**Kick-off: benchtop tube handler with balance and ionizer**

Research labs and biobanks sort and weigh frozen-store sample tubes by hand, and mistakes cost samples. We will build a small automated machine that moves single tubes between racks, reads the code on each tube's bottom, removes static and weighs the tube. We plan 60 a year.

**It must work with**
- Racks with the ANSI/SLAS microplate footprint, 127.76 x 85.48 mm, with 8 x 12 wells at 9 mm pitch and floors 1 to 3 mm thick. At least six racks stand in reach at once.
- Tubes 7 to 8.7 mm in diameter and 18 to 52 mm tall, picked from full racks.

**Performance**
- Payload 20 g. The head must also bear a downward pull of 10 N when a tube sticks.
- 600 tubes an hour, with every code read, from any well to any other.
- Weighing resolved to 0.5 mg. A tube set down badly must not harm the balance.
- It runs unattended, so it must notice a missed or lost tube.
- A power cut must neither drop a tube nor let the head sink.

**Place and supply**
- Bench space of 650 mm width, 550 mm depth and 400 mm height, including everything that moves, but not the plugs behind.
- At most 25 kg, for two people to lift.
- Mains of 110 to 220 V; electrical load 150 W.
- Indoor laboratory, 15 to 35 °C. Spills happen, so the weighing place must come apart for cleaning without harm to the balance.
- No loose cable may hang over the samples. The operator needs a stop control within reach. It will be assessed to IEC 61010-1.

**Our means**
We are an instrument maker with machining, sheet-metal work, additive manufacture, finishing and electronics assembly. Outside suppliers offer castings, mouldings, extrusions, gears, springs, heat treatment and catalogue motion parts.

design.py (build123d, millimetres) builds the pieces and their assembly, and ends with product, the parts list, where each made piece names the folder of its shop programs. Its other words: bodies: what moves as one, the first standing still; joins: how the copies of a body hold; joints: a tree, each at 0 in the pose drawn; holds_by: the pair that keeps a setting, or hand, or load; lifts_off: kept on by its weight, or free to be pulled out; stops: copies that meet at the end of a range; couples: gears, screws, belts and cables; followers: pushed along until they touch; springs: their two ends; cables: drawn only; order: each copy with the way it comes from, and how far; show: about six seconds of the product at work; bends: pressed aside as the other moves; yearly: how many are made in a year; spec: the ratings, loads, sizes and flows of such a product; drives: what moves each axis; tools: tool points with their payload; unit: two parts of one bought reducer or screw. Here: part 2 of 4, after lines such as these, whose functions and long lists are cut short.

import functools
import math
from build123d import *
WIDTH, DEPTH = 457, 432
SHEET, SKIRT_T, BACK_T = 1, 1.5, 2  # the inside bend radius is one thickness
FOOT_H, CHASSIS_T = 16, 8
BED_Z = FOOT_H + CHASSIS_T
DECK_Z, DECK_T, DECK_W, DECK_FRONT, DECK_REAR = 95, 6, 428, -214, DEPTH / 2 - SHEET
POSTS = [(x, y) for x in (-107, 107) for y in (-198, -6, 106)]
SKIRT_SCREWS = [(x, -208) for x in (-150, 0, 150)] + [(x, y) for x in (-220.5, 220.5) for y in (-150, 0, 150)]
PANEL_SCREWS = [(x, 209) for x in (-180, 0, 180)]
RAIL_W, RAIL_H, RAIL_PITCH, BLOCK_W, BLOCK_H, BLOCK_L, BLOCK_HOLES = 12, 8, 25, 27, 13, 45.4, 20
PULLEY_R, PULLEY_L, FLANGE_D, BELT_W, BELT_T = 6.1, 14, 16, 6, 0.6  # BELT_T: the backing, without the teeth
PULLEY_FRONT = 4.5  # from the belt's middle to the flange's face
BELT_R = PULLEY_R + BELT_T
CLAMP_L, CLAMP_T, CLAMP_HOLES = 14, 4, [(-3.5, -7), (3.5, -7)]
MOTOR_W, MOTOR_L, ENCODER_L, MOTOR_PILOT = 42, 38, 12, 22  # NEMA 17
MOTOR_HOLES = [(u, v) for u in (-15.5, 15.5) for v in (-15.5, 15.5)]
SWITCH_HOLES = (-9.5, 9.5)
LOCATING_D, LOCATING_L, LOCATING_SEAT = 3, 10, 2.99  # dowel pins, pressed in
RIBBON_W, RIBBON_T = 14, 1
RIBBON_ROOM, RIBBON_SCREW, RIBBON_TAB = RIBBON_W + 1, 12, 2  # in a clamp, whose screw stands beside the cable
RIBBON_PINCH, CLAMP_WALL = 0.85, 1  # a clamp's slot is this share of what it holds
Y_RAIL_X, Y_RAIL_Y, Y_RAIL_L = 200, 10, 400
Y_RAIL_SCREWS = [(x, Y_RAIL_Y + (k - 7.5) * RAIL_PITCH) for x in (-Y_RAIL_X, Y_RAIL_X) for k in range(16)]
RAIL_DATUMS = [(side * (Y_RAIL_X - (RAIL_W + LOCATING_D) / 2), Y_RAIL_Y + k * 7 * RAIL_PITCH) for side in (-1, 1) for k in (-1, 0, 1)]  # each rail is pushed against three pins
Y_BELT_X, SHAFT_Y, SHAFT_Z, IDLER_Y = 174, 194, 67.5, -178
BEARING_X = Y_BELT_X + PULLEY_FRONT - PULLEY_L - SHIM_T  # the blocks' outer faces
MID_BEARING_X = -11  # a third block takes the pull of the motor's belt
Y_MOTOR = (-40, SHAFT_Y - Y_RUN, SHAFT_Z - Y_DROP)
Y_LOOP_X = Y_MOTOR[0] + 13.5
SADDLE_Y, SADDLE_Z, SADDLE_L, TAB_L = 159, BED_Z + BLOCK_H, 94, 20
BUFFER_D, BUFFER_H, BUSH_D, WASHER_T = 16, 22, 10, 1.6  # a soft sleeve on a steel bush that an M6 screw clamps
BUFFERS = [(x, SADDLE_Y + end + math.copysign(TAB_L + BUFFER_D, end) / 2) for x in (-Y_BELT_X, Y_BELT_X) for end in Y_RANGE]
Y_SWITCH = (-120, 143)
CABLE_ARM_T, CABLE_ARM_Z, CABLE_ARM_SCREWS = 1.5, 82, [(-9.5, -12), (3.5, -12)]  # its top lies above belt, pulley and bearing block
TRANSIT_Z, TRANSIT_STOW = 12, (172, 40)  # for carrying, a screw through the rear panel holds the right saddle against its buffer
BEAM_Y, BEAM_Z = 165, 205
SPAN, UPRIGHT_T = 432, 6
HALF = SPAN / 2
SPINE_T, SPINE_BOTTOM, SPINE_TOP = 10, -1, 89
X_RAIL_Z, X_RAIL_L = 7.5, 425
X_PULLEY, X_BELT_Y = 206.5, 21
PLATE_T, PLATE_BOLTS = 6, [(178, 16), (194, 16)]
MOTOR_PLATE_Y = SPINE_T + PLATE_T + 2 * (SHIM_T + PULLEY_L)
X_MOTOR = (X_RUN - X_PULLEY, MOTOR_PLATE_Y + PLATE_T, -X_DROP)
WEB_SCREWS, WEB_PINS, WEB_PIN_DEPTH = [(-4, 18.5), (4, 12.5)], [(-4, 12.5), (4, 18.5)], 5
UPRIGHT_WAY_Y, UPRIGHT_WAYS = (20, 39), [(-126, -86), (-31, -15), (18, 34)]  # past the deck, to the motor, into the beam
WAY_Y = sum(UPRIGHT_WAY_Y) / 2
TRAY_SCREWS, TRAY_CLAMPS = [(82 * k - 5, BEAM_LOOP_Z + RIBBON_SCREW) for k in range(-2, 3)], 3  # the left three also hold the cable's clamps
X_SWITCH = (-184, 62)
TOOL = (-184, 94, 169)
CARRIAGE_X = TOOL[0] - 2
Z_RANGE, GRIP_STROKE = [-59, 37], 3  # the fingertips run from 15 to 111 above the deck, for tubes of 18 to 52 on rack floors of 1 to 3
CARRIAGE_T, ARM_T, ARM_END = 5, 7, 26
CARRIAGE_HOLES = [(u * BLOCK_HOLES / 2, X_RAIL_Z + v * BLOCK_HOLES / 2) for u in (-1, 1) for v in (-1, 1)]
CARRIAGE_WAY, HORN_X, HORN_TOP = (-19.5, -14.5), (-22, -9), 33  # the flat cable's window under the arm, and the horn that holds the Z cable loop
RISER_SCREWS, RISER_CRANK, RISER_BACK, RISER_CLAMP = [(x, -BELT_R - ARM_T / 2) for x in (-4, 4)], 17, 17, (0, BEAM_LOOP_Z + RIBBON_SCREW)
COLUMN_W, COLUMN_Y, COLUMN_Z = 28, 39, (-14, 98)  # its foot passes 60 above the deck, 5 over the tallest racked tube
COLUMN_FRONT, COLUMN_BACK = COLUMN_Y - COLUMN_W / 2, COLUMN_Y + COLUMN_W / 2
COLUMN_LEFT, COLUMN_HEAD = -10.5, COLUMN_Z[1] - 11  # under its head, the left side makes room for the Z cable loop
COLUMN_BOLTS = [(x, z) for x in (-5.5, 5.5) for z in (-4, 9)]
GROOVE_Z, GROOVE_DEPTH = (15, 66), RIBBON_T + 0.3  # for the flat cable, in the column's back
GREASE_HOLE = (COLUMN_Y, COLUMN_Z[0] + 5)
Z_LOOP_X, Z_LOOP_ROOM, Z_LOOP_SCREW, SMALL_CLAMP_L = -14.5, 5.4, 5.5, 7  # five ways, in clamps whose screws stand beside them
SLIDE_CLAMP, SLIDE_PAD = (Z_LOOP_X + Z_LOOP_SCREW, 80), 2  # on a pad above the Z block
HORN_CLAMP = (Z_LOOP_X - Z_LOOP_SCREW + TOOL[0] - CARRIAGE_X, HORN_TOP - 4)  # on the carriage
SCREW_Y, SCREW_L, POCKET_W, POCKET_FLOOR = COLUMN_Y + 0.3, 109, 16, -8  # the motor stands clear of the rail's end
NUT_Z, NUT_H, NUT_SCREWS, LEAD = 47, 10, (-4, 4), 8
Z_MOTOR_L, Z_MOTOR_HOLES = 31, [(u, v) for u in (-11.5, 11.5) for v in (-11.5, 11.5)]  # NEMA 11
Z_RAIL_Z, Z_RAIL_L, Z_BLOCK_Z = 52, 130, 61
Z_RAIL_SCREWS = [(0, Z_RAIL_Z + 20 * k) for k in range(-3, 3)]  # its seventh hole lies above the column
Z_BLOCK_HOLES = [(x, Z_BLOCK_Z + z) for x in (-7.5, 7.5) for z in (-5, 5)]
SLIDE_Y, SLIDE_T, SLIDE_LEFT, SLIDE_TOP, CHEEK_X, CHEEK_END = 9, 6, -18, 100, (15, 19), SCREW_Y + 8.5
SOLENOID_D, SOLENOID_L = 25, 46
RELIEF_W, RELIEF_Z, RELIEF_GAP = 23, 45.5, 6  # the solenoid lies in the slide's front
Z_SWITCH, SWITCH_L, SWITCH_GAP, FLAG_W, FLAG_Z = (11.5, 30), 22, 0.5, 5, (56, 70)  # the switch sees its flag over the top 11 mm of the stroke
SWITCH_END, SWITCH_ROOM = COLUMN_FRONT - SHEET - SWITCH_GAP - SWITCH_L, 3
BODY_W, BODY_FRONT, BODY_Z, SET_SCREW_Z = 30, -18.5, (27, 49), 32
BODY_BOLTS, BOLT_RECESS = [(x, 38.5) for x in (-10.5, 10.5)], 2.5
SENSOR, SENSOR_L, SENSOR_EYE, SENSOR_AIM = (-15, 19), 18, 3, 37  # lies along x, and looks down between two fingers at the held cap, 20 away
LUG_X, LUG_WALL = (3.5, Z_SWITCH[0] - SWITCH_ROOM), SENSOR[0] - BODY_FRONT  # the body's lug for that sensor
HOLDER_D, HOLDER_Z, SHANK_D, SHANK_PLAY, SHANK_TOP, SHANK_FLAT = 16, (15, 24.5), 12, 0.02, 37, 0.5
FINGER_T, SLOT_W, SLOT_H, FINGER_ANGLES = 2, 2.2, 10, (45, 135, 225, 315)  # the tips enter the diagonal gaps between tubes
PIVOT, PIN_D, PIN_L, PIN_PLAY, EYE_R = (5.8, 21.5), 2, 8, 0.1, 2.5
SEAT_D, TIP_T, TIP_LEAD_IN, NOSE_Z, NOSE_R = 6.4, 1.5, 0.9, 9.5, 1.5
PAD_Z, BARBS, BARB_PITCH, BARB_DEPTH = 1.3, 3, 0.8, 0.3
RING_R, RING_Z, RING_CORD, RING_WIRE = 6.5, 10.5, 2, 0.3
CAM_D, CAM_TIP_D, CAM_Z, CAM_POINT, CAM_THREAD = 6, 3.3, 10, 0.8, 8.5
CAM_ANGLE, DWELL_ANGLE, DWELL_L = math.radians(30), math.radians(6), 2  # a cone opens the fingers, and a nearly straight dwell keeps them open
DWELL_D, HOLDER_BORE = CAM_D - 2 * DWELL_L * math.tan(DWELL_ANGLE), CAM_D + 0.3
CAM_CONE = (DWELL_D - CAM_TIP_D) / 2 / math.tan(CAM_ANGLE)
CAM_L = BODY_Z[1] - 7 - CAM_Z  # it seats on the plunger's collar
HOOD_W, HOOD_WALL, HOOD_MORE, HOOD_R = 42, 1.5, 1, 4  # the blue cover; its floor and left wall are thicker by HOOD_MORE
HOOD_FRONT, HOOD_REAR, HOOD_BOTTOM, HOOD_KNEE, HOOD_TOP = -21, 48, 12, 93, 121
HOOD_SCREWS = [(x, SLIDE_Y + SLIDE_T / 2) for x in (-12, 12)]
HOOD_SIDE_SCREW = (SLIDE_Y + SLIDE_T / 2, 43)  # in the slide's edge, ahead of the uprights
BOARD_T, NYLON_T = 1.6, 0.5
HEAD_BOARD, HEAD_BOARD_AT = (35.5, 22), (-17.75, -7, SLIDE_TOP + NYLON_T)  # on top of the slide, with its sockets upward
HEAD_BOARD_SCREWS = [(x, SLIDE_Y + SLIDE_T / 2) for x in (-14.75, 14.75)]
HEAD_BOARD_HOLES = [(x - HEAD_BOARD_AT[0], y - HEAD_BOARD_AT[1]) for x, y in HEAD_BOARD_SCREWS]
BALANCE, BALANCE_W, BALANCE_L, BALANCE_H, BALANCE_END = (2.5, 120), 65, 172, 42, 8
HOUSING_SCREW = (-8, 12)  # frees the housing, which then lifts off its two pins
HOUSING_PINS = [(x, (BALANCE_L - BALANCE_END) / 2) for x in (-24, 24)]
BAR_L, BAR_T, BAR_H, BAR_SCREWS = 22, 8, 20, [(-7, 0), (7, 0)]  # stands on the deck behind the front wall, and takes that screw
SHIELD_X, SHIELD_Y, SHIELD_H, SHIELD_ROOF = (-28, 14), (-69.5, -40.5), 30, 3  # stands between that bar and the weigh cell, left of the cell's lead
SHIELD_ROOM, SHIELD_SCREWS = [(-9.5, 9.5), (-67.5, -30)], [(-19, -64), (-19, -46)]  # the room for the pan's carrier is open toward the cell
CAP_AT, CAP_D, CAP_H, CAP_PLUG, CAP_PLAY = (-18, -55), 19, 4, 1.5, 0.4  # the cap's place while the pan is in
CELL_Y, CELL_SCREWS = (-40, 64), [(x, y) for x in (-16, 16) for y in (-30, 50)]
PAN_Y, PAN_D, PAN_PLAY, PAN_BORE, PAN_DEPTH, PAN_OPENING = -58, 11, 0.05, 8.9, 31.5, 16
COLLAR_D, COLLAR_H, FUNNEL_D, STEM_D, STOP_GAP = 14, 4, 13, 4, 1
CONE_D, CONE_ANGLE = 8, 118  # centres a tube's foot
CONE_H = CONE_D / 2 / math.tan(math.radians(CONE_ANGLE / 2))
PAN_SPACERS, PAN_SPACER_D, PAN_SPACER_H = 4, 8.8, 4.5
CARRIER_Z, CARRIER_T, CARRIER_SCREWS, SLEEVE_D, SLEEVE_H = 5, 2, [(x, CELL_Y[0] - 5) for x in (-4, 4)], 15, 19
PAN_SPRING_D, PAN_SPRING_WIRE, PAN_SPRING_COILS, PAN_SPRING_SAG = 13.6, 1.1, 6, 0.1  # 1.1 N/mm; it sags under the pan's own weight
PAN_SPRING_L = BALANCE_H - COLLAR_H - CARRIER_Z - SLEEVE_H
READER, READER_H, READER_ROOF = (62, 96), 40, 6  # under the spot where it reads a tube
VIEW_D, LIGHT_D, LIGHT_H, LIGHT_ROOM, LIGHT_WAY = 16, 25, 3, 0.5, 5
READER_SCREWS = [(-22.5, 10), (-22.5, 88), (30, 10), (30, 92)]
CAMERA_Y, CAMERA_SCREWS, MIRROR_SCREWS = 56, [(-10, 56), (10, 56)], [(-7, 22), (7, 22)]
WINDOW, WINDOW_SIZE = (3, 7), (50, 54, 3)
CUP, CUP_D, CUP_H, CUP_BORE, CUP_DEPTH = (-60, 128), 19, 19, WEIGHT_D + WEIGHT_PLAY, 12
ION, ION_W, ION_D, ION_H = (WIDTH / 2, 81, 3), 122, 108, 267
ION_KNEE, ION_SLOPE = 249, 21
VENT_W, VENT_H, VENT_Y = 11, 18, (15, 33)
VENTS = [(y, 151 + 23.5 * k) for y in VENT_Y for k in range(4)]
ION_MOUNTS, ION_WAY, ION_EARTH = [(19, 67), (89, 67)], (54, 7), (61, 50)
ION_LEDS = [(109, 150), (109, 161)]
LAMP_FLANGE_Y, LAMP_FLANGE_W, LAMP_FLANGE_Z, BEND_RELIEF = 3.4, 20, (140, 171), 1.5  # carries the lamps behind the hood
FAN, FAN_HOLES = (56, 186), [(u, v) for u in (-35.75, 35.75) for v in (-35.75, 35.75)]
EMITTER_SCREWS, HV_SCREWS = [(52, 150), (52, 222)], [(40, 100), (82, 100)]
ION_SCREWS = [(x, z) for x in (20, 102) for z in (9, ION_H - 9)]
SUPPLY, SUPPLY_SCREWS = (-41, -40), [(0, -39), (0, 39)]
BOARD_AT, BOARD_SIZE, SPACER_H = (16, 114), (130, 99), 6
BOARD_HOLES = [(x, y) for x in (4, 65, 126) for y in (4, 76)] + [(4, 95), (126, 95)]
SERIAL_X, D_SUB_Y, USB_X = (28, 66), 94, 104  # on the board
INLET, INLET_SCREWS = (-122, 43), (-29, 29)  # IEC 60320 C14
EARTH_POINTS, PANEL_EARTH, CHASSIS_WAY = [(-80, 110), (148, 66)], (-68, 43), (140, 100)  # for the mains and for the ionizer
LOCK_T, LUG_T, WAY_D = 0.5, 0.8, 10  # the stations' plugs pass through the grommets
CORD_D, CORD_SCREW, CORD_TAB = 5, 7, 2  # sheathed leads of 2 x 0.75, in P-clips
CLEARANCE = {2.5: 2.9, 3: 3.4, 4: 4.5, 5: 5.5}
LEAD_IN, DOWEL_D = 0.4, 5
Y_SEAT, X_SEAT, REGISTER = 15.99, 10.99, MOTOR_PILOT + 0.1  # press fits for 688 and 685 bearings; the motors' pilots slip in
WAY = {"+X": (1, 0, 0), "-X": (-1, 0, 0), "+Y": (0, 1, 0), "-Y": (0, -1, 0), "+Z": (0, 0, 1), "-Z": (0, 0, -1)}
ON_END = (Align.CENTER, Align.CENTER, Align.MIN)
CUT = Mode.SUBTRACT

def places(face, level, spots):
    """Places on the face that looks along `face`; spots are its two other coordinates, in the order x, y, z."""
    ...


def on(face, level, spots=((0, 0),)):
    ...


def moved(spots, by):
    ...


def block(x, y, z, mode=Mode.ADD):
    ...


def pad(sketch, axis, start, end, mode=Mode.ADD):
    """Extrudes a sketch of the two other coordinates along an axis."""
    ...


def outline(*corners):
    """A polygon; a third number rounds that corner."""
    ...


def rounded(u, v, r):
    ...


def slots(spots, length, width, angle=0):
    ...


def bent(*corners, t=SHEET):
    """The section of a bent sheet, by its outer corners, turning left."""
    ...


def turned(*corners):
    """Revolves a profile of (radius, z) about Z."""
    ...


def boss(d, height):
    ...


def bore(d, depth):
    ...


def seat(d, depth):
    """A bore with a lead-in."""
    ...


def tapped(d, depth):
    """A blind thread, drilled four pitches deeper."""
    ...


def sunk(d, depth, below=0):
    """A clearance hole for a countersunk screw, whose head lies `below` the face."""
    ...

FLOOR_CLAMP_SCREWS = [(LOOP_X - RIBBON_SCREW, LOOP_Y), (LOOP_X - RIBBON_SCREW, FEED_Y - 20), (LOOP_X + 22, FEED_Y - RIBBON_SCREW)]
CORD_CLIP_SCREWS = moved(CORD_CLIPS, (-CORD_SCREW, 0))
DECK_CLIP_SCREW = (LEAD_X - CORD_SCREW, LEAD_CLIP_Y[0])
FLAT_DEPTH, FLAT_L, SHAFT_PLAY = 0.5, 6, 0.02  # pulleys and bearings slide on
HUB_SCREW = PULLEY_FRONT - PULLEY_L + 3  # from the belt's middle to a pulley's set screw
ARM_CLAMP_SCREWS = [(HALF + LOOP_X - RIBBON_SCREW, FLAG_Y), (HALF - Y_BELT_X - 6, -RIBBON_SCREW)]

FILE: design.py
# ================================================================ Carriage and head
CARRIAGE_BOLTS = moved(COLUMN_BOLTS, (TOOL[0] - CARRIAGE_X, TOOL[2] - BEAM_Z))


def make_carriage():
    """On the X block, with an arm under the spine to the belt; about the block's middle"""
    left, right, top = -15, TOOL[0] - CARRIAGE_X + COLUMN_W / 2, X_RAIL_Z + 15
    with BuildPart() as p:
        pad(outline((left, -46, 2), (right, -46, 2), (right, top, 2), (HORN_X[1], top, 6.5), (HORN_X[1], HORN_TOP, 1), (HORN_X[0], HORN_TOP, 1), (HORN_X[0], top, 2), (left, top - 10, 6.5)),
            "Y", -BLOCK_H - CARRIAGE_T, -BLOCK_H)
        pad(rounded((-RIBBON_ROOM / 2, RIBBON_ROOM / 2), CARRIAGE_WAY, 1.6), "Y", -BLOCK_H - CARRIAGE_T, -BLOCK_H, CUT)
        block((-CLAMP_L / 2, CLAMP_L / 2), (-BLOCK_H, ARM_END), (-BELT_R - ARM_T, -BELT_R))
        with on("-Y", -BLOCK_H - CARRIAGE_T, CARRIAGE_HOLES):
            sunk(3, CARRIAGE_T)
        with on("-Y", -BLOCK_H - CARRIAGE_T, [HORN_CLAMP]):
            bore(3, CARRIAGE_T)
        with on("+Y", -BLOCK_H, CARRIAGE_BOLTS):
            bore(CLEARANCE[4], CARRIAGE_T)
        with on("+Z", -BELT_R, moved(CLAMP_HOLES, (0, X_BELT_Y))):
            bore(3, ARM_T)
        with on("+Y", ARM_END, RISER_SCREWS):
            tapped(3, 6)
    return p.part


def make_riser():
    """Holds the moving end of the beam's cable loop, cranked back to give it room, and ends in the X home flag"""
    top, knee = X_SWITCH[1] + SHEET / 2, RISER_CRANK
    with BuildPart() as p:
        for corners in ([(5, knee), (0, knee), (0, -BELT_R - ARM_T)], [(5, knee - SHEET), (RISER_BACK, knee - SHEET), (RISER_BACK, top), (SPINE_T + 4.5 - ARM_END, top)]):
            pad(bent(*corners), "X", -CLAMP_L / 2, CLAMP_L / 2)
        with on("+Y", SHEET, RISER_SCREWS):
            bore(CLEARANCE[3], SHEET)
        with on("+Y", RISER_BACK, [RISER_CLAMP]):
            bore(4.2, SHEET)  # clinch nut
    return p.part


def make_column():
    """Carries the Z rail and motor; the ends of its pocket stop the nut"""
    w, (low, top), cable_x = COLUMN_W / 2, COLUMN_Z, CARRIAGE_X - TOOL[0]
    with BuildPart() as p:
        block((COLUMN_LEFT, w), (COLUMN_FRONT, COLUMN_BACK), COLUMN_Z)
        block((-w, w), (COLUMN_FRONT, COLUMN_BACK), (COLUMN_HEAD, top))
        pad(rounded((SCREW_Y - POCKET_W / 2, SCREW_Y + POCKET_W / 2), (NUT_Z + Z_RANGE[0], NUT_Z + NUT_H + Z_RANGE[1]), 3.2), "X", POCKET_FLOOR, w, CUT)
        pad(rounded((-COLUMN_W, cable_x + RIBBON_ROOM / 2), GROOVE_Z, 3.2), "Y", COLUMN_BACK - GROOVE_DEPTH, COLUMN_BACK, CUT)
        with on("+Z", top, [(0, SCREW_Y)]):
            seat(REGISTER, 2.5)
            bore(8, 10)
        with on("+Z", top, moved(Z_MOTOR_HOLES, (0, SCREW_Y))):
            tapped(2.5, 7)
        with on("-Y", COLUMN_FRONT, Z_RAIL_SCREWS):
            bore(3, COLUMN_W / 2)
        with on("+Y", COLUMN_BACK, COLUMN_BOLTS):
            bore(4, COLUMN_W / 2)
        with on("-X", COLUMN_LEFT, [GREASE_HOLE]):
            bore(4.5, POCKET_FLOOR - COLUMN_LEFT)
    return p.part


def make_home_flag():
    """Steel for the Z switch to see"""
    with BuildPart() as p:
        pad(rounded((-FLAG_W / 2, FLAG_W / 2), FLAG_Z, 0.5), "Y", -SHEET, 0)
    return p.part


def make_z_slide():
    """On the Z block, with a cheek that reaches back to the nut, a pad for the cable's clamp, and two prongs that carry the head board over the solenoid"""
    back, low, right = SLIDE_Y + SLIDE_T, HOOD_BOTTOM + HOOD_WALL + HOOD_MORE, CHEEK_X[1]
    (clamp_x, clamp_z), clamp = SLIDE_CLAMP, SMALL_CLAMP_L / 2
    with BuildPart() as p:
        pad(outline((-16, low), (16, low), (right, low + 10), (right, SLIDE_TOP), (SLIDE_LEFT, SLIDE_TOP), (SLIDE_LEFT, low + 10)), "Y", SLIDE_Y, back)
        block(CHEEK_X, (back, CHEEK_END), (NUT_Z - 2, NUT_Z + NUT_H + 2))
        block((SLIDE_LEFT, clamp_x + clamp), (back, back + SLIDE_PAD), (clamp_z - clamp, clamp_z + clamp))
        pad(rounded((-RELIEF_W / 2, RELIEF_W / 2), (RELIEF_Z, SLIDE_TOP + 5), 3.2), "Y", SLIDE_Y, SOLENOID_D / 2, CUT)
        pad(rounded((-RELIEF_GAP / 2, RELIEF_GAP / 2), (RELIEF_Z + 1, SLIDE_TOP + 5), 2.7), "Y", SLIDE_Y, back, CUT)
        with on("+Y", back + SLIDE_PAD, [SLIDE_CLAMP]):
            bore(3, SLIDE_T)
        with on("-Y", SOLENOID_D / 2, Z_BLOCK_HOLES):
            sunk(3, SLIDE_T)
        with on("-Y", SLIDE_Y, BODY_BOLTS):
            bore(3, SLIDE_T)
        with on("-Y", SLIDE_Y, [Z_SWITCH]):
            bore(4, SLIDE_T)
        with on("+X", right, CHEEK_SCREWS):
            sunk(3, right - CHEEK_X[0])
        with on("+X", right, [HOOD_SIDE_SCREW]):
            tapped(3, 5)
        with on("-Z", low, HOOD_SCREWS):
            tapped(3, 7.5)
        with on("+Z", SLIDE_TOP, HEAD_BOARD_SCREWS):
            tapped(3, 7.5)
    return p.part


CHEEK_SCREWS = [(SCREW_Y + y, NUT_Z + NUT_H / 2) for y in NUT_SCREWS]


def make_gripper_body():
    """Holds finger holder and solenoid in line. The sensor in its lug sees the cap in the fingers, whatever the tube's length, and so finds a missed, lost or kept tube"""
    w, (low, top), (y, z) = BODY_W / 2, BODY_Z, SENSOR
    with BuildPart() as p:
        pad(rounded((-w, w), (BODY_FRONT, SLIDE_Y), 1), "Z", low, top)
        block(LUG_X, (y - LUG_WALL, y + LUG_WALL), (z - LUG_WALL, low))
        with on("-Z", low):
            seat(SHANK_D, SHANK_TOP - low)
            bore(10, top - low)  # the solenoid's nose, M10 x 1
        with on("+X", LUG_X[1], [SENSOR]):
            bore(4, LUG_X[1] - LUG_X[0])
        with on("-Y", BODY_FRONT, BODY_BOLTS):
            bore(CLEARANCE[3], SLIDE_Y - BODY_FRONT)
            bore(6, BOLT_RECESS)
        with on("-X", -w, [(0, SET_SCREW_Z)]):
            bore(3, w)
        block((LUG_X[1], w), (BODY_FRONT, SLIDE_Y), (low, Z_SWITCH[1] + SWITCH_ROOM), CUT)  # for the Z switch
    return p.part


def make_finger_holder():
    """Comes out with its four fingers after one set screw"""
    r, shank, inside, (low, shoulder) = HOLDER_D / 2, SHANK_D / 2 - SHANK_PLAY, HOLDER_BORE / 2, HOLDER_Z
    with BuildPart() as p:
        turned((inside, low), (r, low), (r, shoulder), (shank, shoulder), (shank, SHANK_TOP - 0.5), (shank - 0.5, SHANK_TOP), (inside, SHANK_TOP))
        with Locations(*[Rot(0, 0, angle) for angle in FINGER_ANGLES]):
            with Locations((r / 2, 0, low)):
                Box(r + 1, SLOT_W, SLOT_H, align=ON_END, mode=CUT)
            with Locations(Pos(PIVOT[0], 0, PIVOT[1]) * Rot(90, 0, 0)):
                Cylinder(PIN_D / 2, HOLDER_D, mode=CUT)
        block((-r, SHANK_FLAT - SHANK_D / 2), (-r, r), (SET_SCREW_Z - 2.5, SET_SCREW_Z + 2.5), CUT)  # the set screw clocks it
    return p.part


def make_finger():
    """X runs out from the tool's axis, Y up. Four barbed pads take the top of a tube of 7 to 8.7 with 10 to 12 N in all; the cam opens them to 10.2"""
    pad_x, back, (x, y), lip = SEAT_D / 2, SEAT_D / 2 + BARB_DEPTH, PIVOT, RING_R + 0.15
    nose = (CAM_TIP_D / 2 + (NOSE_Z - CAM_Z) * math.tan(CAM_ANGLE) + NOSE_R / math.cos(CAM_ANGLE) + 0.01, NOSE_Z)
    barbs = [(pad_x + depth, PAD_Z + k * BARB_PITCH) for k in reversed(range(BARBS)) for depth in (BARB_DEPTH, 0)]
    with BuildPart() as p:
        with BuildSketch():
            add(outline((pad_x + TIP_LEAD_IN, 0), (pad_x + TIP_T, 0, 0.3), (pad_x + 2, 6.5, 2), (lip, RING_Z - 2.2, 1), (lip, RING_Z + 2.2, 2), (x + EYE_R, y - EYE_R, 5), (x + EYE_R, y + EYE_R, 2),
                        (back, y + EYE_R, 1), *barbs))
            with Locations(nose):
                Circle(NOSE_R)
            with Locations((RING_R, RING_Z)):
                Circle(RING_CORD / 2, mode=CUT)
            with Locations(PIVOT):
                Circle((PIN_D + PIN_PLAY) / 2, mode=CUT)
        extrude(amount=FINGER_T / 2, both=True)
        fillet([e for e in p.edges().filter_by(Axis.Z) if abs(math.dist(tuple(e.center())[:2], nose) - NOSE_R) < 0.001 and abs(e.center().X - back) < 0.001], 0.5)
    return p.part


def make_cam():
    """Its point leads the fingers' noses on when the holder goes in; for the last 0.4 of the stroke they ride on the dwell. Cone, noses and pins run in PTFE grease"""
    tip = CAM_TIP_D / 2
    with BuildPart() as p:
        turned((0, -CAM_POINT), (tip - CAM_POINT, -CAM_POINT), (tip, 0), (DWELL_D / 2, CAM_CONE), (CAM_D / 2, CAM_CONE + DWELL_L), (CAM_D / 2, CAM_L - 0.3), (CAM_D / 2 - 0.3, CAM_L), (0, CAM_L))
        with on("+Z", CAM_L):
            tapped(3, CAM_THREAD)
    return p.part


def head_shape(inset, more=0):
    """The blue cover's outer body, or its room; it runs on past the open rear."""
    front, floor, knee = HOOD_FRONT + inset, HOOD_BOTTOM + inset + more, inset * math.tan(math.radians(22.5))
    with BuildPart() as p:
        pad(outline((front, floor), (HOOD_REAR + 10, floor), (HOOD_REAR + 10, HOOD_TOP - inset),
                    (HOOD_FRONT + HOOD_TOP - HOOD_KNEE + knee, HOOD_TOP - inset), (front, HOOD_KNEE - knee)), "X", inset + more - HOOD_W / 2, HOOD_W / 2 - inset)
        fillet(p.edges().filter_by(lambda e: e.center().Y < HOOD_REAR), HOOD_R - inset)
    return p.part


def make_head_cover():
    outside, room = head_shape(0), head_shape(HOOD_WALL, HOOD_MORE)
    with BuildPart() as p:
        add(outside)
        add(room, mode=CUT)
        pad(outline((HOOD_REAR - 13, 0), (HOOD_REAR + 20, 0), (HOOD_REAR + 20, HOOD_TOP + 5), (HOOD_REAR, HOOD_TOP + 5), (HOOD_REAR, 46)), "X", -HOOD_W, HOOD_W, CUT)
        pad(rounded((-15.5, 15.5), (17, HOOD_REAR + 10), 7), "Z", HOOD_TOP - 3, HOOD_TOP, CUT)  # round motor and rail
        pad(outline((-8, -15, 6), (8, -15, 6), (8, 17, 2), (15.5, 17, 3), (15.5, HOOD_REAR), (-17.5, HOOD_REAR), (-17.5, 17, 3), (-8, 17, 2)), "Z", HOOD_BOTTOM, HOOD_BOTTOM + 3, CUT)
        with on("-Z", HOOD_BOTTOM, HOOD_SCREWS):
            bore(CLEARANCE[3], HOOD_WALL + HOOD_MORE)
        with on("+X", CHEEK_X[1], [HOOD_SIDE_SCREW]):
            boss(6, 1)
        with on("+X", HOOD_W / 2, [HOOD_SIDE_SCREW]):
            bore(CLEARANCE[3], HOOD_W / 2 - CHEEK_X[1])
    return p.part


def circuit_board(size, holes):
    with BuildPart() as p:
        block((0, size[0]), (0, size[1]), (0, BOARD_T))
        with on("+Z", BOARD_T, holes):
            bore(3.2, BOARD_T)
    return p.part


def make_head_board():
    return circuit_board(HEAD_BOARD, HEAD_BOARD_HOLES)


def make_controller():
    """With holes for the locks of two D-sub 9 sockets"""
    return circuit_board(BOARD_SIZE, BOARD_HOLES + [(x + u, D_SUB_Y) for x in SERIAL_X for u in (-12.5, 12.5)])


# ================================================================ Stations
def make_balance_housing():
    """Keeps draughts off the weigh cell"""
    w, half = BALANCE_W / 2, BALANCE_L / 2
    with BuildPart() as p:
        pad(rounded((-w, w), (-half, half), 1), "Z", 0, BALANCE_H)
        pad(rounded((3 - w, w - 3), (BALANCE_END - half, half - BALANCE_END), 6.5), "Z", 0, BALANCE_H - 3, CUT)
        with on("+Z", BALANCE_H, [(0, PAN_Y)]):
            bore(PAN_OPENING, 3)
        with on("-Z", 0, HOUSING_PINS):
            seat(LOCATING_D + 0.2, LOCATING_L - DECK_T + 1)
        with on("-Y", -half, [HOUSING_SCREW]):
            bore(CLEARANCE[3], BALANCE_END)
    return p.part


def make_housing_bar():
    with BuildPart() as p:
        Box(BAR_L, BAR_T, BAR_H, align=ON_END)
        with on("-Z", 0, BAR_SCREWS):
            tapped(3, 8)
        with on("-Y", -BAR_T / 2, [(0, HOUSING_SCREW[1])]):
            bore(3, BAR_T)
    return p.part


def make_balance_shield():
    """Keeps hands off the pan's carrier while the housing is off; a recess beside the pan's way keeps the cap"""
    with BuildPart() as p:
        pad(rounded(SHIELD_X, SHIELD_Y, 1), "Z", 0, SHIELD_H)
        pad(rounded(*SHIELD_ROOM, 5), "Z", 0, SHIELD_H - SHIELD_ROOF, CUT)
        with on("+Z", SHIELD_H, [(0, PAN_Y)]):
            bore(PAN_OPENING, SHIELD_ROOF)
        with on("+Z", SHIELD_H, [CAP_AT]):
            bore(PAN_OPENING, CAP_PLUG + 0.5)
        with on("-Z", 0, SHIELD_SCREWS):
            tapped(3, 8)
    return p.part


def make_shield_cap():
    """Closes the pan's way through the shield while pan and spring are out; the shield's top is z = 0"""
    plug = (PAN_OPENING - CAP_PLAY) / 2
    with BuildPart() as p:
        turned((0, -CAP_PLUG), (plug, -CAP_PLUG), (plug, 0), (CAP_D / 2, 0), (CAP_D / 2, CAP_H), (0, CAP_H))
    return p.part


def make_pan_carrier():
    """Screwed to the cell's load tongue; the pan slides in its sleeve, and stands on a spring on its rim; about the pan's axis"""
    w, end = SLEEVE_D / 2 + 0.5, CELL_Y[0] - 1 - PAN_Y
    with BuildPart() as p:
        pad(rounded((-w, w), (-w, end), 2), "Z", 0, CARRIER_T)
        boss(SLEEVE_D, SLEEVE_H)
        with on("+Z", SLEEVE_H):
            seat(PAN_D, SLEEVE_H)
        with on("+Z", CARRIER_T, moved(CARRIER_SCREWS, (0, -PAN_Y))):
            bore(CLEARANCE[3], CARRIER_T)
    return p.part


def make_pan_spring():
    return ring(PAN_SPRING_D - 2 * PAN_SPRING_WIRE, PAN_SPRING_D, 0, PAN_SPRING_L)


def make_weigh_pan():
    """A closed cup that lifts out for cleaning. Its funnel takes a tube that comes 2.1 off centre, and seats the check weight; the tube's top then leans 1.9 at most, which the open fingers catch.
    Pressed down, its stem lands on the deck, and the cell feels no more than the spring's 1.2 N. The deck is z = 0"""
    r, body, collar, floor = PAN_BORE / 2, (PAN_D - PAN_PLAY) / 2, BALANCE_H - COLLAR_H, BALANCE_H - PAN_DEPTH
    with BuildPart() as p:
        turned((0, STOP_GAP), (STEM_D / 2, STOP_GAP), (STEM_D / 2, CARRIER_Z), (body - LEAD_IN, CARRIER_Z), (body, CARRIER_Z + LEAD_IN), (body, collar), (COLLAR_D / 2, collar),
               (COLLAR_D / 2, BALANCE_H), (FUNNEL_D / 2, BALANCE_H), (r, BALANCE_H - FUNNEL_D / 2 + r), (r, floor), (CONE_D / 2, floor), (0, floor - CONE_H))
    return p.part


def make_pan_spacer():
    """Raises the pan's floor, so that a short tube stands 3.5 out of it or more: none from a length of 36, all four under 22"""
    with BuildPart() as p:
        turned((0, 0), (PAN_SPACER_D / 2, 0), (PAN_SPACER_D / 2, PAN_SPACER_H), (CONE_D / 2, PAN_SPACER_H), (0, PAN_SPACER_H - CONE_H))
    return p.part


def make_reader_housing():
    """Keeps stray light from mirror and camera. The ring light lies in its roof, right under the window, and shines up at the tube"""
    with BuildPart() as p:
        pad(outline((-26, -16, 1), (18, -16, 1), (40, 6, 1), (40, 96, 1), (-26, 96, 1)), "Z", 0, READER_H)
        pad(outline((-19, -13, 6.5), (19, -13, 6.5), (19, 18, 2), (35, 18, 6.5), (35, 88, 6.5), (-19, 88, 6.5)), "Z", 0, READER_H - READER_ROOF, CUT)
        with on("+Z", READER_H):
            bore(LIGHT_D + 2 * LIGHT_ROOM, LIGHT_H + LIGHT_ROOM)
            bore(VIEW_D, READER_ROOF)
        pad(slots([(0, LIGHT_D / 4)], LIGHT_D / 2, LIGHT_WAY, 90), "Z", 0, READER_H, CUT)  # for the light's lead
        with on("-Z", 0, READER_SCREWS):
            tapped(3, 9)
    return p.part


def make_reader_window():
    w, d, t = WINDOW_SIZE
    with BuildPart() as p:
        pad(rounded((-w / 2, w / 2), (-d / 2, d / 2), 3), "Z", 0, t)
    return p.part


MIRROR_Z, MIRROR_T = 15, 1


def make_mirror_bracket():
    """Turns the camera's view up through the window"""
    heel = MIRROR_Z - (SHEET + MIRROR_T) * math.sqrt(2)
    with BuildPart() as p:
        pad(bent((heel - 22, 22), (heel, 0), (27, 0)), "X", -12, 12)
        with on("+Z", SHEET, MIRROR_SCREWS):
            bore(CLEARANCE[3], SHEET)
    return p.part


def make_weight_cup():
    """Keeps the balance's check weight, which the operator sets on the pan with tweezers"""
    with BuildPart() as p:
        boss(CUP_D, CUP_H)
        chamfer(p.edges().group_by(Axis.Z)[-1], 1)
        with on("+Z", CUP_H):
            bore(CUP_BORE, CUP_DEPTH)
            bore(3, CUP_H)
    return p.part


def make_ionizer_body():
    """Rear and both sides; air comes in at the right and leaves by the vents at the left. It carries all the electric parts, so that the hood comes off bare"""
    gap, rear, (low, high) = SHEET + 0.2, ION_D - SHEET, LAMP_FLANGE_Z
    with BuildPart() as p:
        pad(bent((ION_W, rear - 8), (ION_W, rear), (0, rear), (0, rear - 8)), "Z", 2 * SHEET, ION_H - 2 * SHEET)
        for x in (0, ION_W - SHEET):
            pad(outline((gap, gap, 1), (rear - 5, gap), (rear - 4, 2 * SHEET), (rear - 4, ION_H - 2 * SHEET), (rear - 5, ION_H - gap),
                        (ION_SLOPE + 0.5, ION_H - gap), (gap, ION_KNEE - 0.6)), "X", x, x + SHEET)
        block((ION_W - SHEET, ION_W), (0, LAMP_FLANGE_Y + 3), (low - BEND_RELIEF, high + BEND_RELIEF), CUT)
        pad(bent((ION_W - LAMP_FLANGE_W, LAMP_FLANGE_Y), (ION_W, LAMP_FLANGE_Y), (ION_W, LAMP_FLANGE_Y + 6)), "Z", low, high)
        with on("-Y", LAMP_FLANGE_Y, ION_LEDS):
            bore(4, SHEET)
        for y, z in VENTS:
            pad(rounded((y - VENT_W / 2, y + VENT_W / 2), (z - VENT_H / 2, z + VENT_H / 2), 1), "X", 0, SHEET, CUT)
        with on("-X", 0, ION_MOUNTS + EMITTER_SCREWS):
            bore(CLEARANCE[3], SHEET)
        with on("-X", 0, [ION_WAY]):
            bore(7, SHEET)
        for k in range(-4, 5):  # intake grille
            pad(slots([(FAN[0], FAN[1] + 7.5 * k)], 2 * round(math.sqrt(37 ** 2 - (7.5 * k) ** 2)), 4.5), "X", ION_W - SHEET, ION_W, CUT)
        with on("+X", ION_W, moved(FAN_HOLES, FAN)):
            bore(CLEARANCE[4], SHEET)
        with on("+X", ION_W, ION_MOUNTS):
            bore(8, SHEET)  # for the driver
        with on("+Y", rear, HV_SCREWS):
            bore(CLEARANCE[3], SHEET)
        with on("+Y", rear, [ION_EARTH]):
            bore(CLEARANCE[4], SHEET)
        with on("+Y", rear, ION_SCREWS):
            bore(4.2, SHEET)  # clinch nuts
    return p.part


def make_ionizer_hood():
    """Top, slope, front and floor in one"""
    with BuildPart() as p:
        pad(bent((ION_D, ION_H - 15), (ION_D, ION_H), (ION_SLOPE, ION_H), (0, ION_KNEE), (0, 0), (ION_D, 0), (ION_D, 15)), "X", 0, ION_W)
        with on("+Y", ION_D, ION_SCREWS):
            bore(CLEARANCE[3], SHEET)
        with on("-Y", 0, ION_LEDS):
            bore(4, SHEET)  # the lamps show through these
    return p.part


# ================================================================ Bought parts, to their catalogue sizes
@functools.cache
def make_screw(name):
    """ISO 4762 cap, ISO 7380 button, ISO 10642 countersunk and ISO 4026 set screws"""
    kind, size = name.split()
    d, length = map(float, size[1:].split("x"))
    r = d / 2
    head = {"ISO4762": [(0.75 * d + 0.5, 0), (0.75 * d + 0.5, d), (0, d)], "ISO7380": [(0.95 * d, 0), (0.85 * d, 0.22 * d), (0.4 * d, 0.55 * d), (0, 0.55 * d)],
            "ISO10642": [(1.12 * d, 0), (0, 0)], "ISO4026": [(0, 0)]}[kind]
    with BuildPart() as p:
        turned((0, -length), (r, -length), (r, -0.62 * d if kind == "ISO10642" else 0), *head)
        with BuildSketch(Plane.XY.offset(head[-1][1])):
            RegularPolygon(0.3 * d, 6, major_radius=False)
        extrude(amount=-0.4 * d, mode=CUT)
    return p.part


def ring(inside, outside, low, high):
    with BuildPart() as p:
        turned((inside / 2, low), (outside / 2, low), (outside / 2, high), (inside / 2, high))
    return p.part


def lathed(*corners):
    with BuildPart() as p:
        turned(*corners)
    return p.part


def make_rail(w, h, length, pitch, count, recess):
    with BuildPart() as p:
        block((-length / 2, length / 2), (-w / 2, w / 2), (0, h))
        for side in (-1, 1):
            block((-length, length), (side * (w / 2 - 0.8), side * w), (h - 3, h - 1.2), CUT)  # raceways
        with on("+Z", h, [((k - (count - 1) / 2) * pitch, 0) for k in range(count)]):
            bore(3.5, h)
            bore(6, recess)
    return p.part


def make_guide_block(rail_w, rail_h, w, low, h, length, holes, depth):
    with BuildPart() as p:
        block((-length / 2, length / 2), (-w / 2, w / 2), (low, h))
        block((-length, length), (-rail_w / 2 - 0.03, rail_w / 2 + 0.03), (0, rail_h + 0.03), CUT)
        for side in (-1, 1):
            block((-length / 2, length / 2), (side * (rail_w / 2 - 0.7), side * w / 2), (rail_h - 2.97, rail_h - 1.23))  # ball rows
        with on("+Z", h, holes):
            bore(3, depth)
    return p.part


BLOCK_12 = [(u * BLOCK_HOLES / 2, v * BLOCK_HOLES / 2) for u in (-1, 1) for v in (-1, 1)]
BLOCK_9 = [(z - Z_BLOCK_Z, x) for x, z in Z_BLOCK_HOLES]


def toothed_rim():
    with BuildSketch() as s:
        Circle(PULLEY_R)
        with PolarLocations(PULLEY_R - 0.2, 20):
            Circle(0.55, mode=CUT)
    return s.sketch


def make_pulley(d, flanged=True):
    """The motors' pulleys have no front flange, so that the short belts slide on"""
    with BuildPart() as p:
        pad(toothed_rim(), "Z", -3.5, 3.5 if flanged else PULLEY_FRONT)
        if flanged:
            add(ring(d, FLANGE_D, 3.5, PULLEY_FRONT))
        add(ring(d, FLANGE_D, PULLEY_FRONT - PULLEY_L, -3.5))
        with on("+Z", PULLEY_FRONT):
            bore(d, PULLEY_L)
        with on("+X", FLANGE_D / 2, [(0, HUB_SCREW)]):
            bore(3, FLANGE_D / 2)
    return p.part


def make_idler():
    with BuildPart() as p:
        pad(toothed_rim(), "Z", -3.5, 3.5)
        for low in (-4.5, 3.5):
            add(ring(8.05, FLANGE_D, low, low + 1))
        with on("+Z", 4.5):
            bore(8.05, 9)
    return p.part


def make_belt(centres):
    """The backing alone: its teeth lie in the pulleys' grooves and the clamp's gaps"""
    with BuildPart() as p:
        pad(slots([(centres / 2, 0)], centres + 2 * BELT_R, 2 * BELT_R), "Z", -BELT_W / 2, BELT_W / 2)
        pad(slots([(centres / 2, 0)], centres + 2 * PULLEY_R, 2 * PULLEY_R), "Z", -BELT_W, BELT_W, CUT)
    return p.part


def motor_stack(w, corner):
    with BuildSketch() as s:
        Rectangle(w, w)
        chamfer(s.vertices(), corner)
    return s.sketch


def make_motor():
    with BuildPart() as p:
        pad(motor_stack(MOTOR_W, 4), "Z", -MOTOR_L, 0)
        pad(rounded((-15, 15), (-15, 20), 6), "Z", -MOTOR_L - ENCODER_L, -MOTOR_L)
        block((-8, 8), (MOTOR_W / 2, MOTOR_W / 2 + 3), (-36, -28))  # socket
        boss(MOTOR_PILOT, 2)
        with on("+Z", 2):
            bore(5.05, 22)
        with on("+Z", 0, MOTOR_HOLES):
            bore(3, 5)
    return p.part


def make_motor_shaft():
    with BuildPart() as p:
        with on("+Z", -20):
            boss(5, 42)
        block((2.5 - FLAT_DEPTH, 3), (-3, 3), (3.5, 22), CUT)
    return p.part


def make_z_motor():
    """Its four tie screws give way to longer ones, which hold it to the column"""
    with BuildPart() as p:
        pad(motor_stack(COLUMN_W, 1), "Z", 0, Z_MOTOR_L)
        add(ring(6.05, MOTOR_PILOT, -2, 0))
        with on("+Z", Z_MOTOR_L):
            boss(20, 5)  # encoder
        block((-6, 6), (COLUMN_W / 2, COLUMN_W / 2 + 3), (19, 27))  # socket
        with on("-Z", 0):
            bore(6.05, 15)
        with on("+Z", Z_MOTOR_L, Z_MOTOR_HOLES):
            bore(2.7, Z_MOTOR_L)
    return p.part


def make_lead_nut():
    with BuildPart() as p:
        pad(rounded((-7, 7), (0, NUT_H), 2.4), "X", -7, CHEEK_X[0])
        with on("+Z", NUT_H):
            bore(6.05, NUT_H)
        with on("+X", CHEEK_X[0], [(y, NUT_H / 2) for y in NUT_SCREWS]):
            bore(3, 7)
    return p.part


PLUNGER_D, PLUNGER_SEAT = 11, 16


def make_solenoid():
    """Its nose is threaded M10 x 1"""
    with BuildPart() as p:
        turned((1.53, -6), (5, -6), (5, 0), (SOLENOID_D / 2, 0), (SOLENOID_D / 2, SOLENOID_L), (PLUNGER_D / 2, SOLENOID_L), (PLUNGER_D / 2, PLUNGER_SEAT), (1.53, PLUNGER_SEAT))
    return p.part


def make_plunger():
    r, low, top = PLUNGER_D / 2 - 0.03, PLUNGER_SEAT + GRIP_STROKE, SOLENOID_L + GRIP_STROKE
    with BuildPart() as p:
        turned((0, -14), (1.5, -14), (1.5, -7), (3, -7), (3, -6), (1.5, -6), (1.5, low), (r, low), (r, top), (0, top))
    return p.part


def make_slot_switch():
    """Its slot runs along y"""
    with BuildPart() as p:
        block((-12.3, 12.3), (-3.2, 3.2), (0, 3))
        block((-6, 6), (-3.2, 3.2), (0, 10.8))
        block((-1.6, 1.6), (-4, 4), (3, 11), CUT)
        with on("+Z", 3, [(x, 0) for x in SWITCH_HOLES]):
            bore(3.3, 3)
    return p.part


def make_tube_sensor():
    """About its eye, which looks along +x"""
    with BuildPart() as p:
        with on("+Z", -SENSOR_EYE):
            boss(4, SENSOR_L)
        with on("+X", 2):
            bore(1.5, 0.5)
    return p.part


def make_stepper_driver():
    """Two rows of eight pins, 12.7 apart"""
    with BuildPart() as p:
        for x in (-6.35, 6.35):
            block((x - 1.25, x + 1.25), (-10.15, 10.15), (0, 2.5))
        block((-7.6, 7.6), (-10.15, 10.15), (2.5, 4.1))
        block((-2.2, 2.2), (-4.85, 4.85), (4.1, 5.2))  # chip
        block((-4.5, 4.5), (-4.5, 4.5), (5.2, 17.2))  # heat sink
        for x in (-3, -1, 1, 3):
            block((x - 0.6, x + 0.6), (-5, 5), (6.7, 18), CUT)
    return p.part

def make_supply():
    with BuildPart() as p:
        block((-48.5, 48.5), (-79.5, 79.5), (0, 30))
        block((-40, 40), (67, 80), (16, 30), CUT)  # over the terminals
        with on("-Z", 0, SUPPLY_SCREWS):
            bore(3, 5)
    return p.part


def make_inlet():
    with BuildPart() as p:
        block((-23.2, 23.2), (-13.6, 13.6), (-30, 0))
        pad(rounded((-34, 34), (-15.5, 15.5), 4), "Z", 0, 2.5)
        pad(outline((3, -12), (20, -12), (20, 12), (3, 12), (-1, 7), (-1, -7)), "Z", -14, 3, CUT)
        for x, y in ((12, -7), (12, 7), (7, 0)):
            block((x - 2, x + 2), (y - 1, y + 1), (-14, -1))
        block((-21, -11), (-9, 9), (2.5, 5.5))  # rocker
        block((-9, -3), (-11, 11), (2.5, 3.5))  # fuse drawer
        with on("+Z", 2.5, [(x, 0) for x in INLET_SCREWS]):
            bore(3.4, 2.5)
    return p.part


def make_earth_lug():
    with BuildPart() as p:
        pad(rounded((-4, 4), (-4, 14), 3.5), "Z", 0, LUG_T)
        block((-2, 2), (7, 14), (0, 4))
        with on("+Z", LUG_T):
            bore(4.3, LUG_T)
    return p.part


def make_nut(height=3.2):
    """M4"""
    with BuildPart() as p:
        with BuildSketch():
            RegularPolygon(3.5, 6, major_radius=False)
            Circle(2, mode=CUT)
        extrude(amount=height)
    return p.part


def make_grommet(t):
    """For a hole of WAY_D in a plate of thickness t"""
    r = WAY_D / 2
    return lathed((r - 1, -1.5), (r + 1.5, -1.5), (r + 1.5, 0), (r, 0), (r, t), (r + 1.5, t), (r + 1.5, t + 1.5), (r - 1, t + 1.5))


def make_liner(length):
    """A strip that lines a cable way of the left upright"""
    y, t = UPRIGHT_WAY_Y, 0.8
    with BuildPart() as p:
        pad(rounded(y, (0, length), 4), "X", -UPRIGHT_T, 0)
        pad(rounded((y[0] + t, y[1] - t), (t, length - t), 4 - t), "X", -UPRIGHT_T, 0, CUT)
    return p.part


def make_flat_clamp(layers, height, room=RIBBON_ROOM, reach=RIBBON_SCREW, length=10):
    """Its screw pinches flat cables, which run along y beside it, between the slot's roof and the work"""
    near, far, slot = reach - room / 2, reach + room / 2, layers * RIBBON_T * RIBBON_PINCH
    with BuildPart() as p:
        block((-0.4 * length, near), (-length / 2, length / 2), (0, RIBBON_TAB))
        block((near - CLAMP_WALL, far + CLAMP_WALL), (-length / 2, length / 2), (0, height))
        block((near, far), (-length, length), (0, slot), CUT)
        with on("+Z", RIBBON_TAB):
            bore(3.3, RIBBON_TAB)
    return p.part


def make_cord_clip():
    """A P-clip, about its screw; the lead runs along y"""
    middle = CORD_D / 2 + 1
    with BuildPart() as p:
        block((-3.5, CORD_SCREW), (-4, 4), (0, CORD_TAB))
        with on("+Y", -4, [(CORD_SCREW, middle)]):
            boss(2 * middle, 8)
        with on("+Y", 4, [(CORD_SCREW, middle)]):
            bore(CORD_D, 8)
        with on("+Z", CORD_TAB):
            bore(3.3, CORD_TAB)
    return p.part


def make_weigh_cell():
    with BuildPart() as p:
        block((-24, 24), CELL_Y, (0, 32))
        block((-7.5, 7.5), (CELL_Y[0] - 10, CELL_Y[0]), (1, CARRIER_Z))  # load tongue
        with on("+Z", CARRIER_Z, CARRIER_SCREWS):
            bore(3, CARRIER_Z)
        with on("-Z", 0, CELL_SCREWS):
            bore(3, 7)
    return p.part


def make_camera():
    with BuildPart() as p:
        block((-15, 15), (-12, 12), (0, 2 * MIRROR_Z))
        with on("-Y", -12, [(0, MIRROR_Z)]):
            boss(14, 14)
        with on("-Z", 0, moved(CAMERA_SCREWS, (0, -CAMERA_Y))):
            bore(3, 7)
    return p.part


def make_mirror():
    with BuildPart() as p:
        block((-11, 11), (-11, 11), (-MIRROR_T, 0))
    return p.part


def make_fan():
    with BuildPart() as p:
        pad(rounded((-40, 40), (-40, 40), 4), "Z", 0, 25)
        add(ring(32, 76, 0, 25), mode=CUT)
        with Locations((0, 0, 12.5)):
            with PolarLocations(26.5, 7):
                Box(24, 1.2, 24, rotation=(40, 0, 0))
        with on("-Z", 0, FAN_HOLES):
            bore(4.3, 25)
    return p.part


def make_emitter():
    """A needle behind the middle of each vent; about the ionizer's corner"""
    with BuildPart() as p:
        block((SHEET, 21), (4, 58), (138, 235))
        block((0, 15), (8, 40), (141, 232), CUT)
        pad(slots([(y + side, 186) for y in VENT_Y for side in (-3, 3)], 86, 3.5, 90), "X", 15, 21, CUT)
        with on("-X", 15, VENTS):
            boss(1, 8)
        with on("-X", SHEET, EMITTER_SCREWS):
            bore(3, 8)
    return p.part


HV_AT = (61, 100)


def make_hv_unit():
    with BuildPart() as p:
        pad(rounded((-30, 30), (-20, 20), 3), "Z", 0, 25)
        with on("-Z", 0, [(x - HV_AT[0], 0) for x, _ in HV_SCREWS]):
            bore(3, 8)
    return p.part


def make_ring_spring():
    """A garter spring, 25.5 round when free, 40 on the shut fingers and 46 on the open ones: 3.0 to 4.1 N, 610 to 840 MPa."""
    corners = [Vector(RING_R, side * (FINGER_T / 2 + 0.5)).rotate(Axis.Z, angle) for angle in FINGER_ANGLES for side in (-1, 1)]
    with BuildPart() as p:
        with BuildLine() as way:
            FilletPolyline(*corners, radius=1.2, close=True)
        with BuildSketch(Plane(way.line @ 0, z_dir=way.line % 0)):
            Circle(RING_CORD / 2)
            Circle(RING_CORD / 2 - RING_WIRE, mode=CUT)
        sweep()
        block((-RING_WIRE / 2, RING_WIRE / 2), (0, 2 * RING_R), (0, RING_CORD), CUT)  # where its ends are screwed together
    return p.part


# ================================================================ Where things stand
BRIDGE = Pos(0, BEAM_Y, BEAM_Z)
CARRIAGE = BRIDGE * Pos(CARRIAGE_X, 0, 0)
HEAD = Pos(*TOOL)
FINGERS = [HEAD * Rot(0, 0, angle) * Rot(90, 0, 0) for angle in FINGER_ANGLES]
IONIZER = Pos(*ION)
READING = Pos(*READER, DECK_Z)
WEIGHING = Pos(*BALANCE, DECK_Z)
SIDES = [Rot(0, 0, 180), Rot(0, 0, 0)]  # left, right


def at(face, level, spot=(0, 0)):
    return places(face, level, [spot])[0]


def axle(point, face, toward=(0, 0, 1)):
    return Plane(point, x_dir=toward, z_dir=WAY[face]).location


def within(frame, *many):
    return [frame * place for some in many for place in some]


def ends(level, spots):
    return places("-X", -level, spots) + places("+X", level, spots)


Y_PULLEYS = [axle((-Y_BELT_X, SHAFT_Y, SHAFT_Z), "-X"), axle((Y_LOOP_X, SHAFT_Y, SHAFT_Z), "+X"), axle((Y_BELT_X, SHAFT_Y, SHAFT_Z), "+X")]
MOTORS = [axle(Y_MOTOR, "+X"), BRIDGE * axle(X_MOTOR, "-Y")]
MOTOR_PULLEYS = [axle((Y_LOOP_X, *Y_MOTOR[1:]), "+X"), BRIDGE * axle((X_MOTOR[0], X_BELT_Y + PULLEY_L, X_MOTOR[2]), "-Y")]
JACK_PULLEYS = [BRIDGE * axle((-X_PULLEY, X_BELT_Y + k * PULLEY_L, 0), "-Y", (0, 0, -1)) for k in (0, 1)]  # set screws away from the web
IDLERS = ends(Y_BELT_X, [(IDLER_Y, SHAFT_Z)]) + [BRIDGE * at("+Y", X_BELT_Y, (X_PULLEY, 0))]
BEARING_BLOCKS = [Pos(0, SHAFT_Y, SHAFT_Z) * side * Pos(x, 0, 0) for side, x in zip(SIDES + SIDES[:1], (BEARING_X, BEARING_X, -MID_BEARING_X))]
Y_BEARINGS = [place * at("+X", -5) for place in BEARING_BLOCKS]
X_BEARINGS = within(BRIDGE, places("+Y", SPINE_T + PLATE_T - 5, [(-X_PULLEY, 0)]), places("+Y", MOTOR_PLATE_Y, [(-X_PULLEY, 0)]))
SADDLES = [Pos(0, SADDLE_Y, SADDLE_Z) * side * Pos(Y_RAIL_X, 0, 0) for side in SIDES]
CLAMPS = [Pos(0, SADDLE_Y, SHAFT_Z - BELT_R) * side * Pos(Y_BELT_X, 0, 0) * Rot(0, 0, -90) for side in SIDES] + [CARRIAGE * Pos(0, X_BELT_Y, -BELT_R)]
CABLE_ARM = Pos(-HALF, BEAM_Y + WAY_Y, CABLE_ARM_Z)
LOOP_CLAMPS = [Pos(*spot, BED_Z) * Rot(0, 0, angle) for spot, angle in zip(FLOOR_CLAMP_SCREWS, (0, 0, 90))] \
    + [CABLE_ARM * Pos(*spot, 0) * Rot(0, 0, angle) for spot, angle in zip(ARM_CLAMP_SCREWS, (0, 90))]
TRAY_SEATS = [BRIDGE * axle((x, SPINE_T + SHEET, z), "+Y", WAY["-Z"]) for x, z in TRAY_SCREWS]
CABLE_CLAMPS = TRAY_SEATS[:TRAY_CLAMPS] + [CARRIAGE * axle((RISER_CLAMP[0], ARM_END + RISER_BACK - SHEET, RISER_CLAMP[1]), "-Y", WAY["-Z"])]
SMALL_CLAMPS = [HEAD * axle((SLIDE_CLAMP[0], SLIDE_Y + SLIDE_T + SLIDE_PAD, SLIDE_CLAMP[1]), "+Y", WAY["-X"]), CARRIAGE * at("-Y", -BLOCK_H - CARRIAGE_T, HORN_CLAMP)]
CORD_CLIP_SEATS = places("+Z", BED_Z, CORD_CLIP_SCREWS) + [at("-Z", DECK_Z - DECK_T, DECK_CLIP_SCREW)]
LOCATING_PINS = places("+Z", FOOT_H, RAIL_DATUMS) + within(BRIDGE * Pos(-X_PULLEY, 0, 0), places("+Y", MOTOR_PLATE_Y - WEB_PIN_DEPTH, WEB_PINS)) \
    + within(WEIGHING, places("+Z", -DECK_T, HOUSING_PINS))
SWITCHES = [Pos(*Y_SWITCH, BED_Z), BRIDGE * axle((X_SWITCH[0], SPINE_T, X_SWITCH[1]), "+Y")]
Z_GUIDE = HEAD * at("-Y", COLUMN_FRONT) * Rot(0, 0, 90)
PAN = WEIGHING * Pos(0, PAN_Y, 0)
INLET_HOLES = [(INLET[0] + x, INLET[1]) for x in INLET_SCREWS]
EARTHS = places("+Z", BED_Z, EARTH_POINTS) + [axle((PANEL_EARTH[0], DEPTH / 2 - SHEET, PANEL_EARTH[1]), "-Y"), IONIZER * at("-Y", ION_D - 2 * SHEET, ION_EARTH)]
ION_SEATS = within(IONIZER, places("+X", SHEET, ION_MOUNTS), places("+Y", ION_D, ION_SCREWS))
PANEL_SEATS = places("-Z", FOOT_H - SHEET, PANEL_SCREWS) + places("-Z", FOOT_H - SKIRT_T, SKIRT_SCREWS)
SET_SCREW = Pos(0, 0, HUB_SCREW) * Rot(0, 90, 0)

# Name: (standard, places); the head bears at each place. Set screws, the cam, the fan's nuts and all screws that travel are set in removable threadlocker.
SCREWS = {
    "Y rail screw": ("ISO4762 M3x10", places("+Z", BED_Z + 3.5, Y_RAIL_SCREWS)),
    "Post screw": ("ISO7380 M4x16", places("-Z", FOOT_H, POSTS)),
    "Buffer screw": ("ISO7380 M6x30", places("+Z", BED_Z + BUFFER_H + WASHER_T, BUFFERS)),
    "Supply screw": ("ISO7380 M3x12", places("-Z", FOOT_H, moved(SUPPLY_SCREWS, SUPPLY))),
    "Earth screw": ("ISO4762 M4x8", places("+Z", BED_Z + LOCK_T + LUG_T, EARTH_POINTS)),
    "Panel earth screw": ("ISO7380 M4x8", [e * at("-Z", -SHEET) for e in EARTHS[2:]]),
    "Loop clamp screw": ("ISO7380 M3x6", [s * Pos(0, 0, RIBBON_TAB) for s in LOOP_CLAMPS]),
    "Cord clip screw": ("ISO7380 M3x8", [s * Pos(0, 0, CORD_TAB) for s in CORD_CLIP_SEATS]),
    "Tray screw": ("ISO7380 M3x8", [s * Pos(0, 0, RIBBON_TAB if k < TRAY_CLAMPS else 0) for k, s in enumerate(TRAY_SEATS)]),
    "Cable clamp screw": ("ISO7380 M3x6", [s * Pos(0, 0, RIBBON_TAB) for s in SMALL_CLAMPS + CABLE_CLAMPS[TRAY_CLAMPS:]]),
    "Cable arm screw": ("ISO7380 M3x6", within(CABLE_ARM, places("+X", CABLE_ARM_T, CABLE_ARM_SCREWS))),
    "Transit screw": ("ISO4762 M3x16", places("+Y", DEPTH / 2, [TRANSIT_STOW])),
    "Switch screw": ("ISO4762 M3x8", [s * Pos(x, 0, 3) for s in SWITCHES for x in SWITCH_HOLES]),
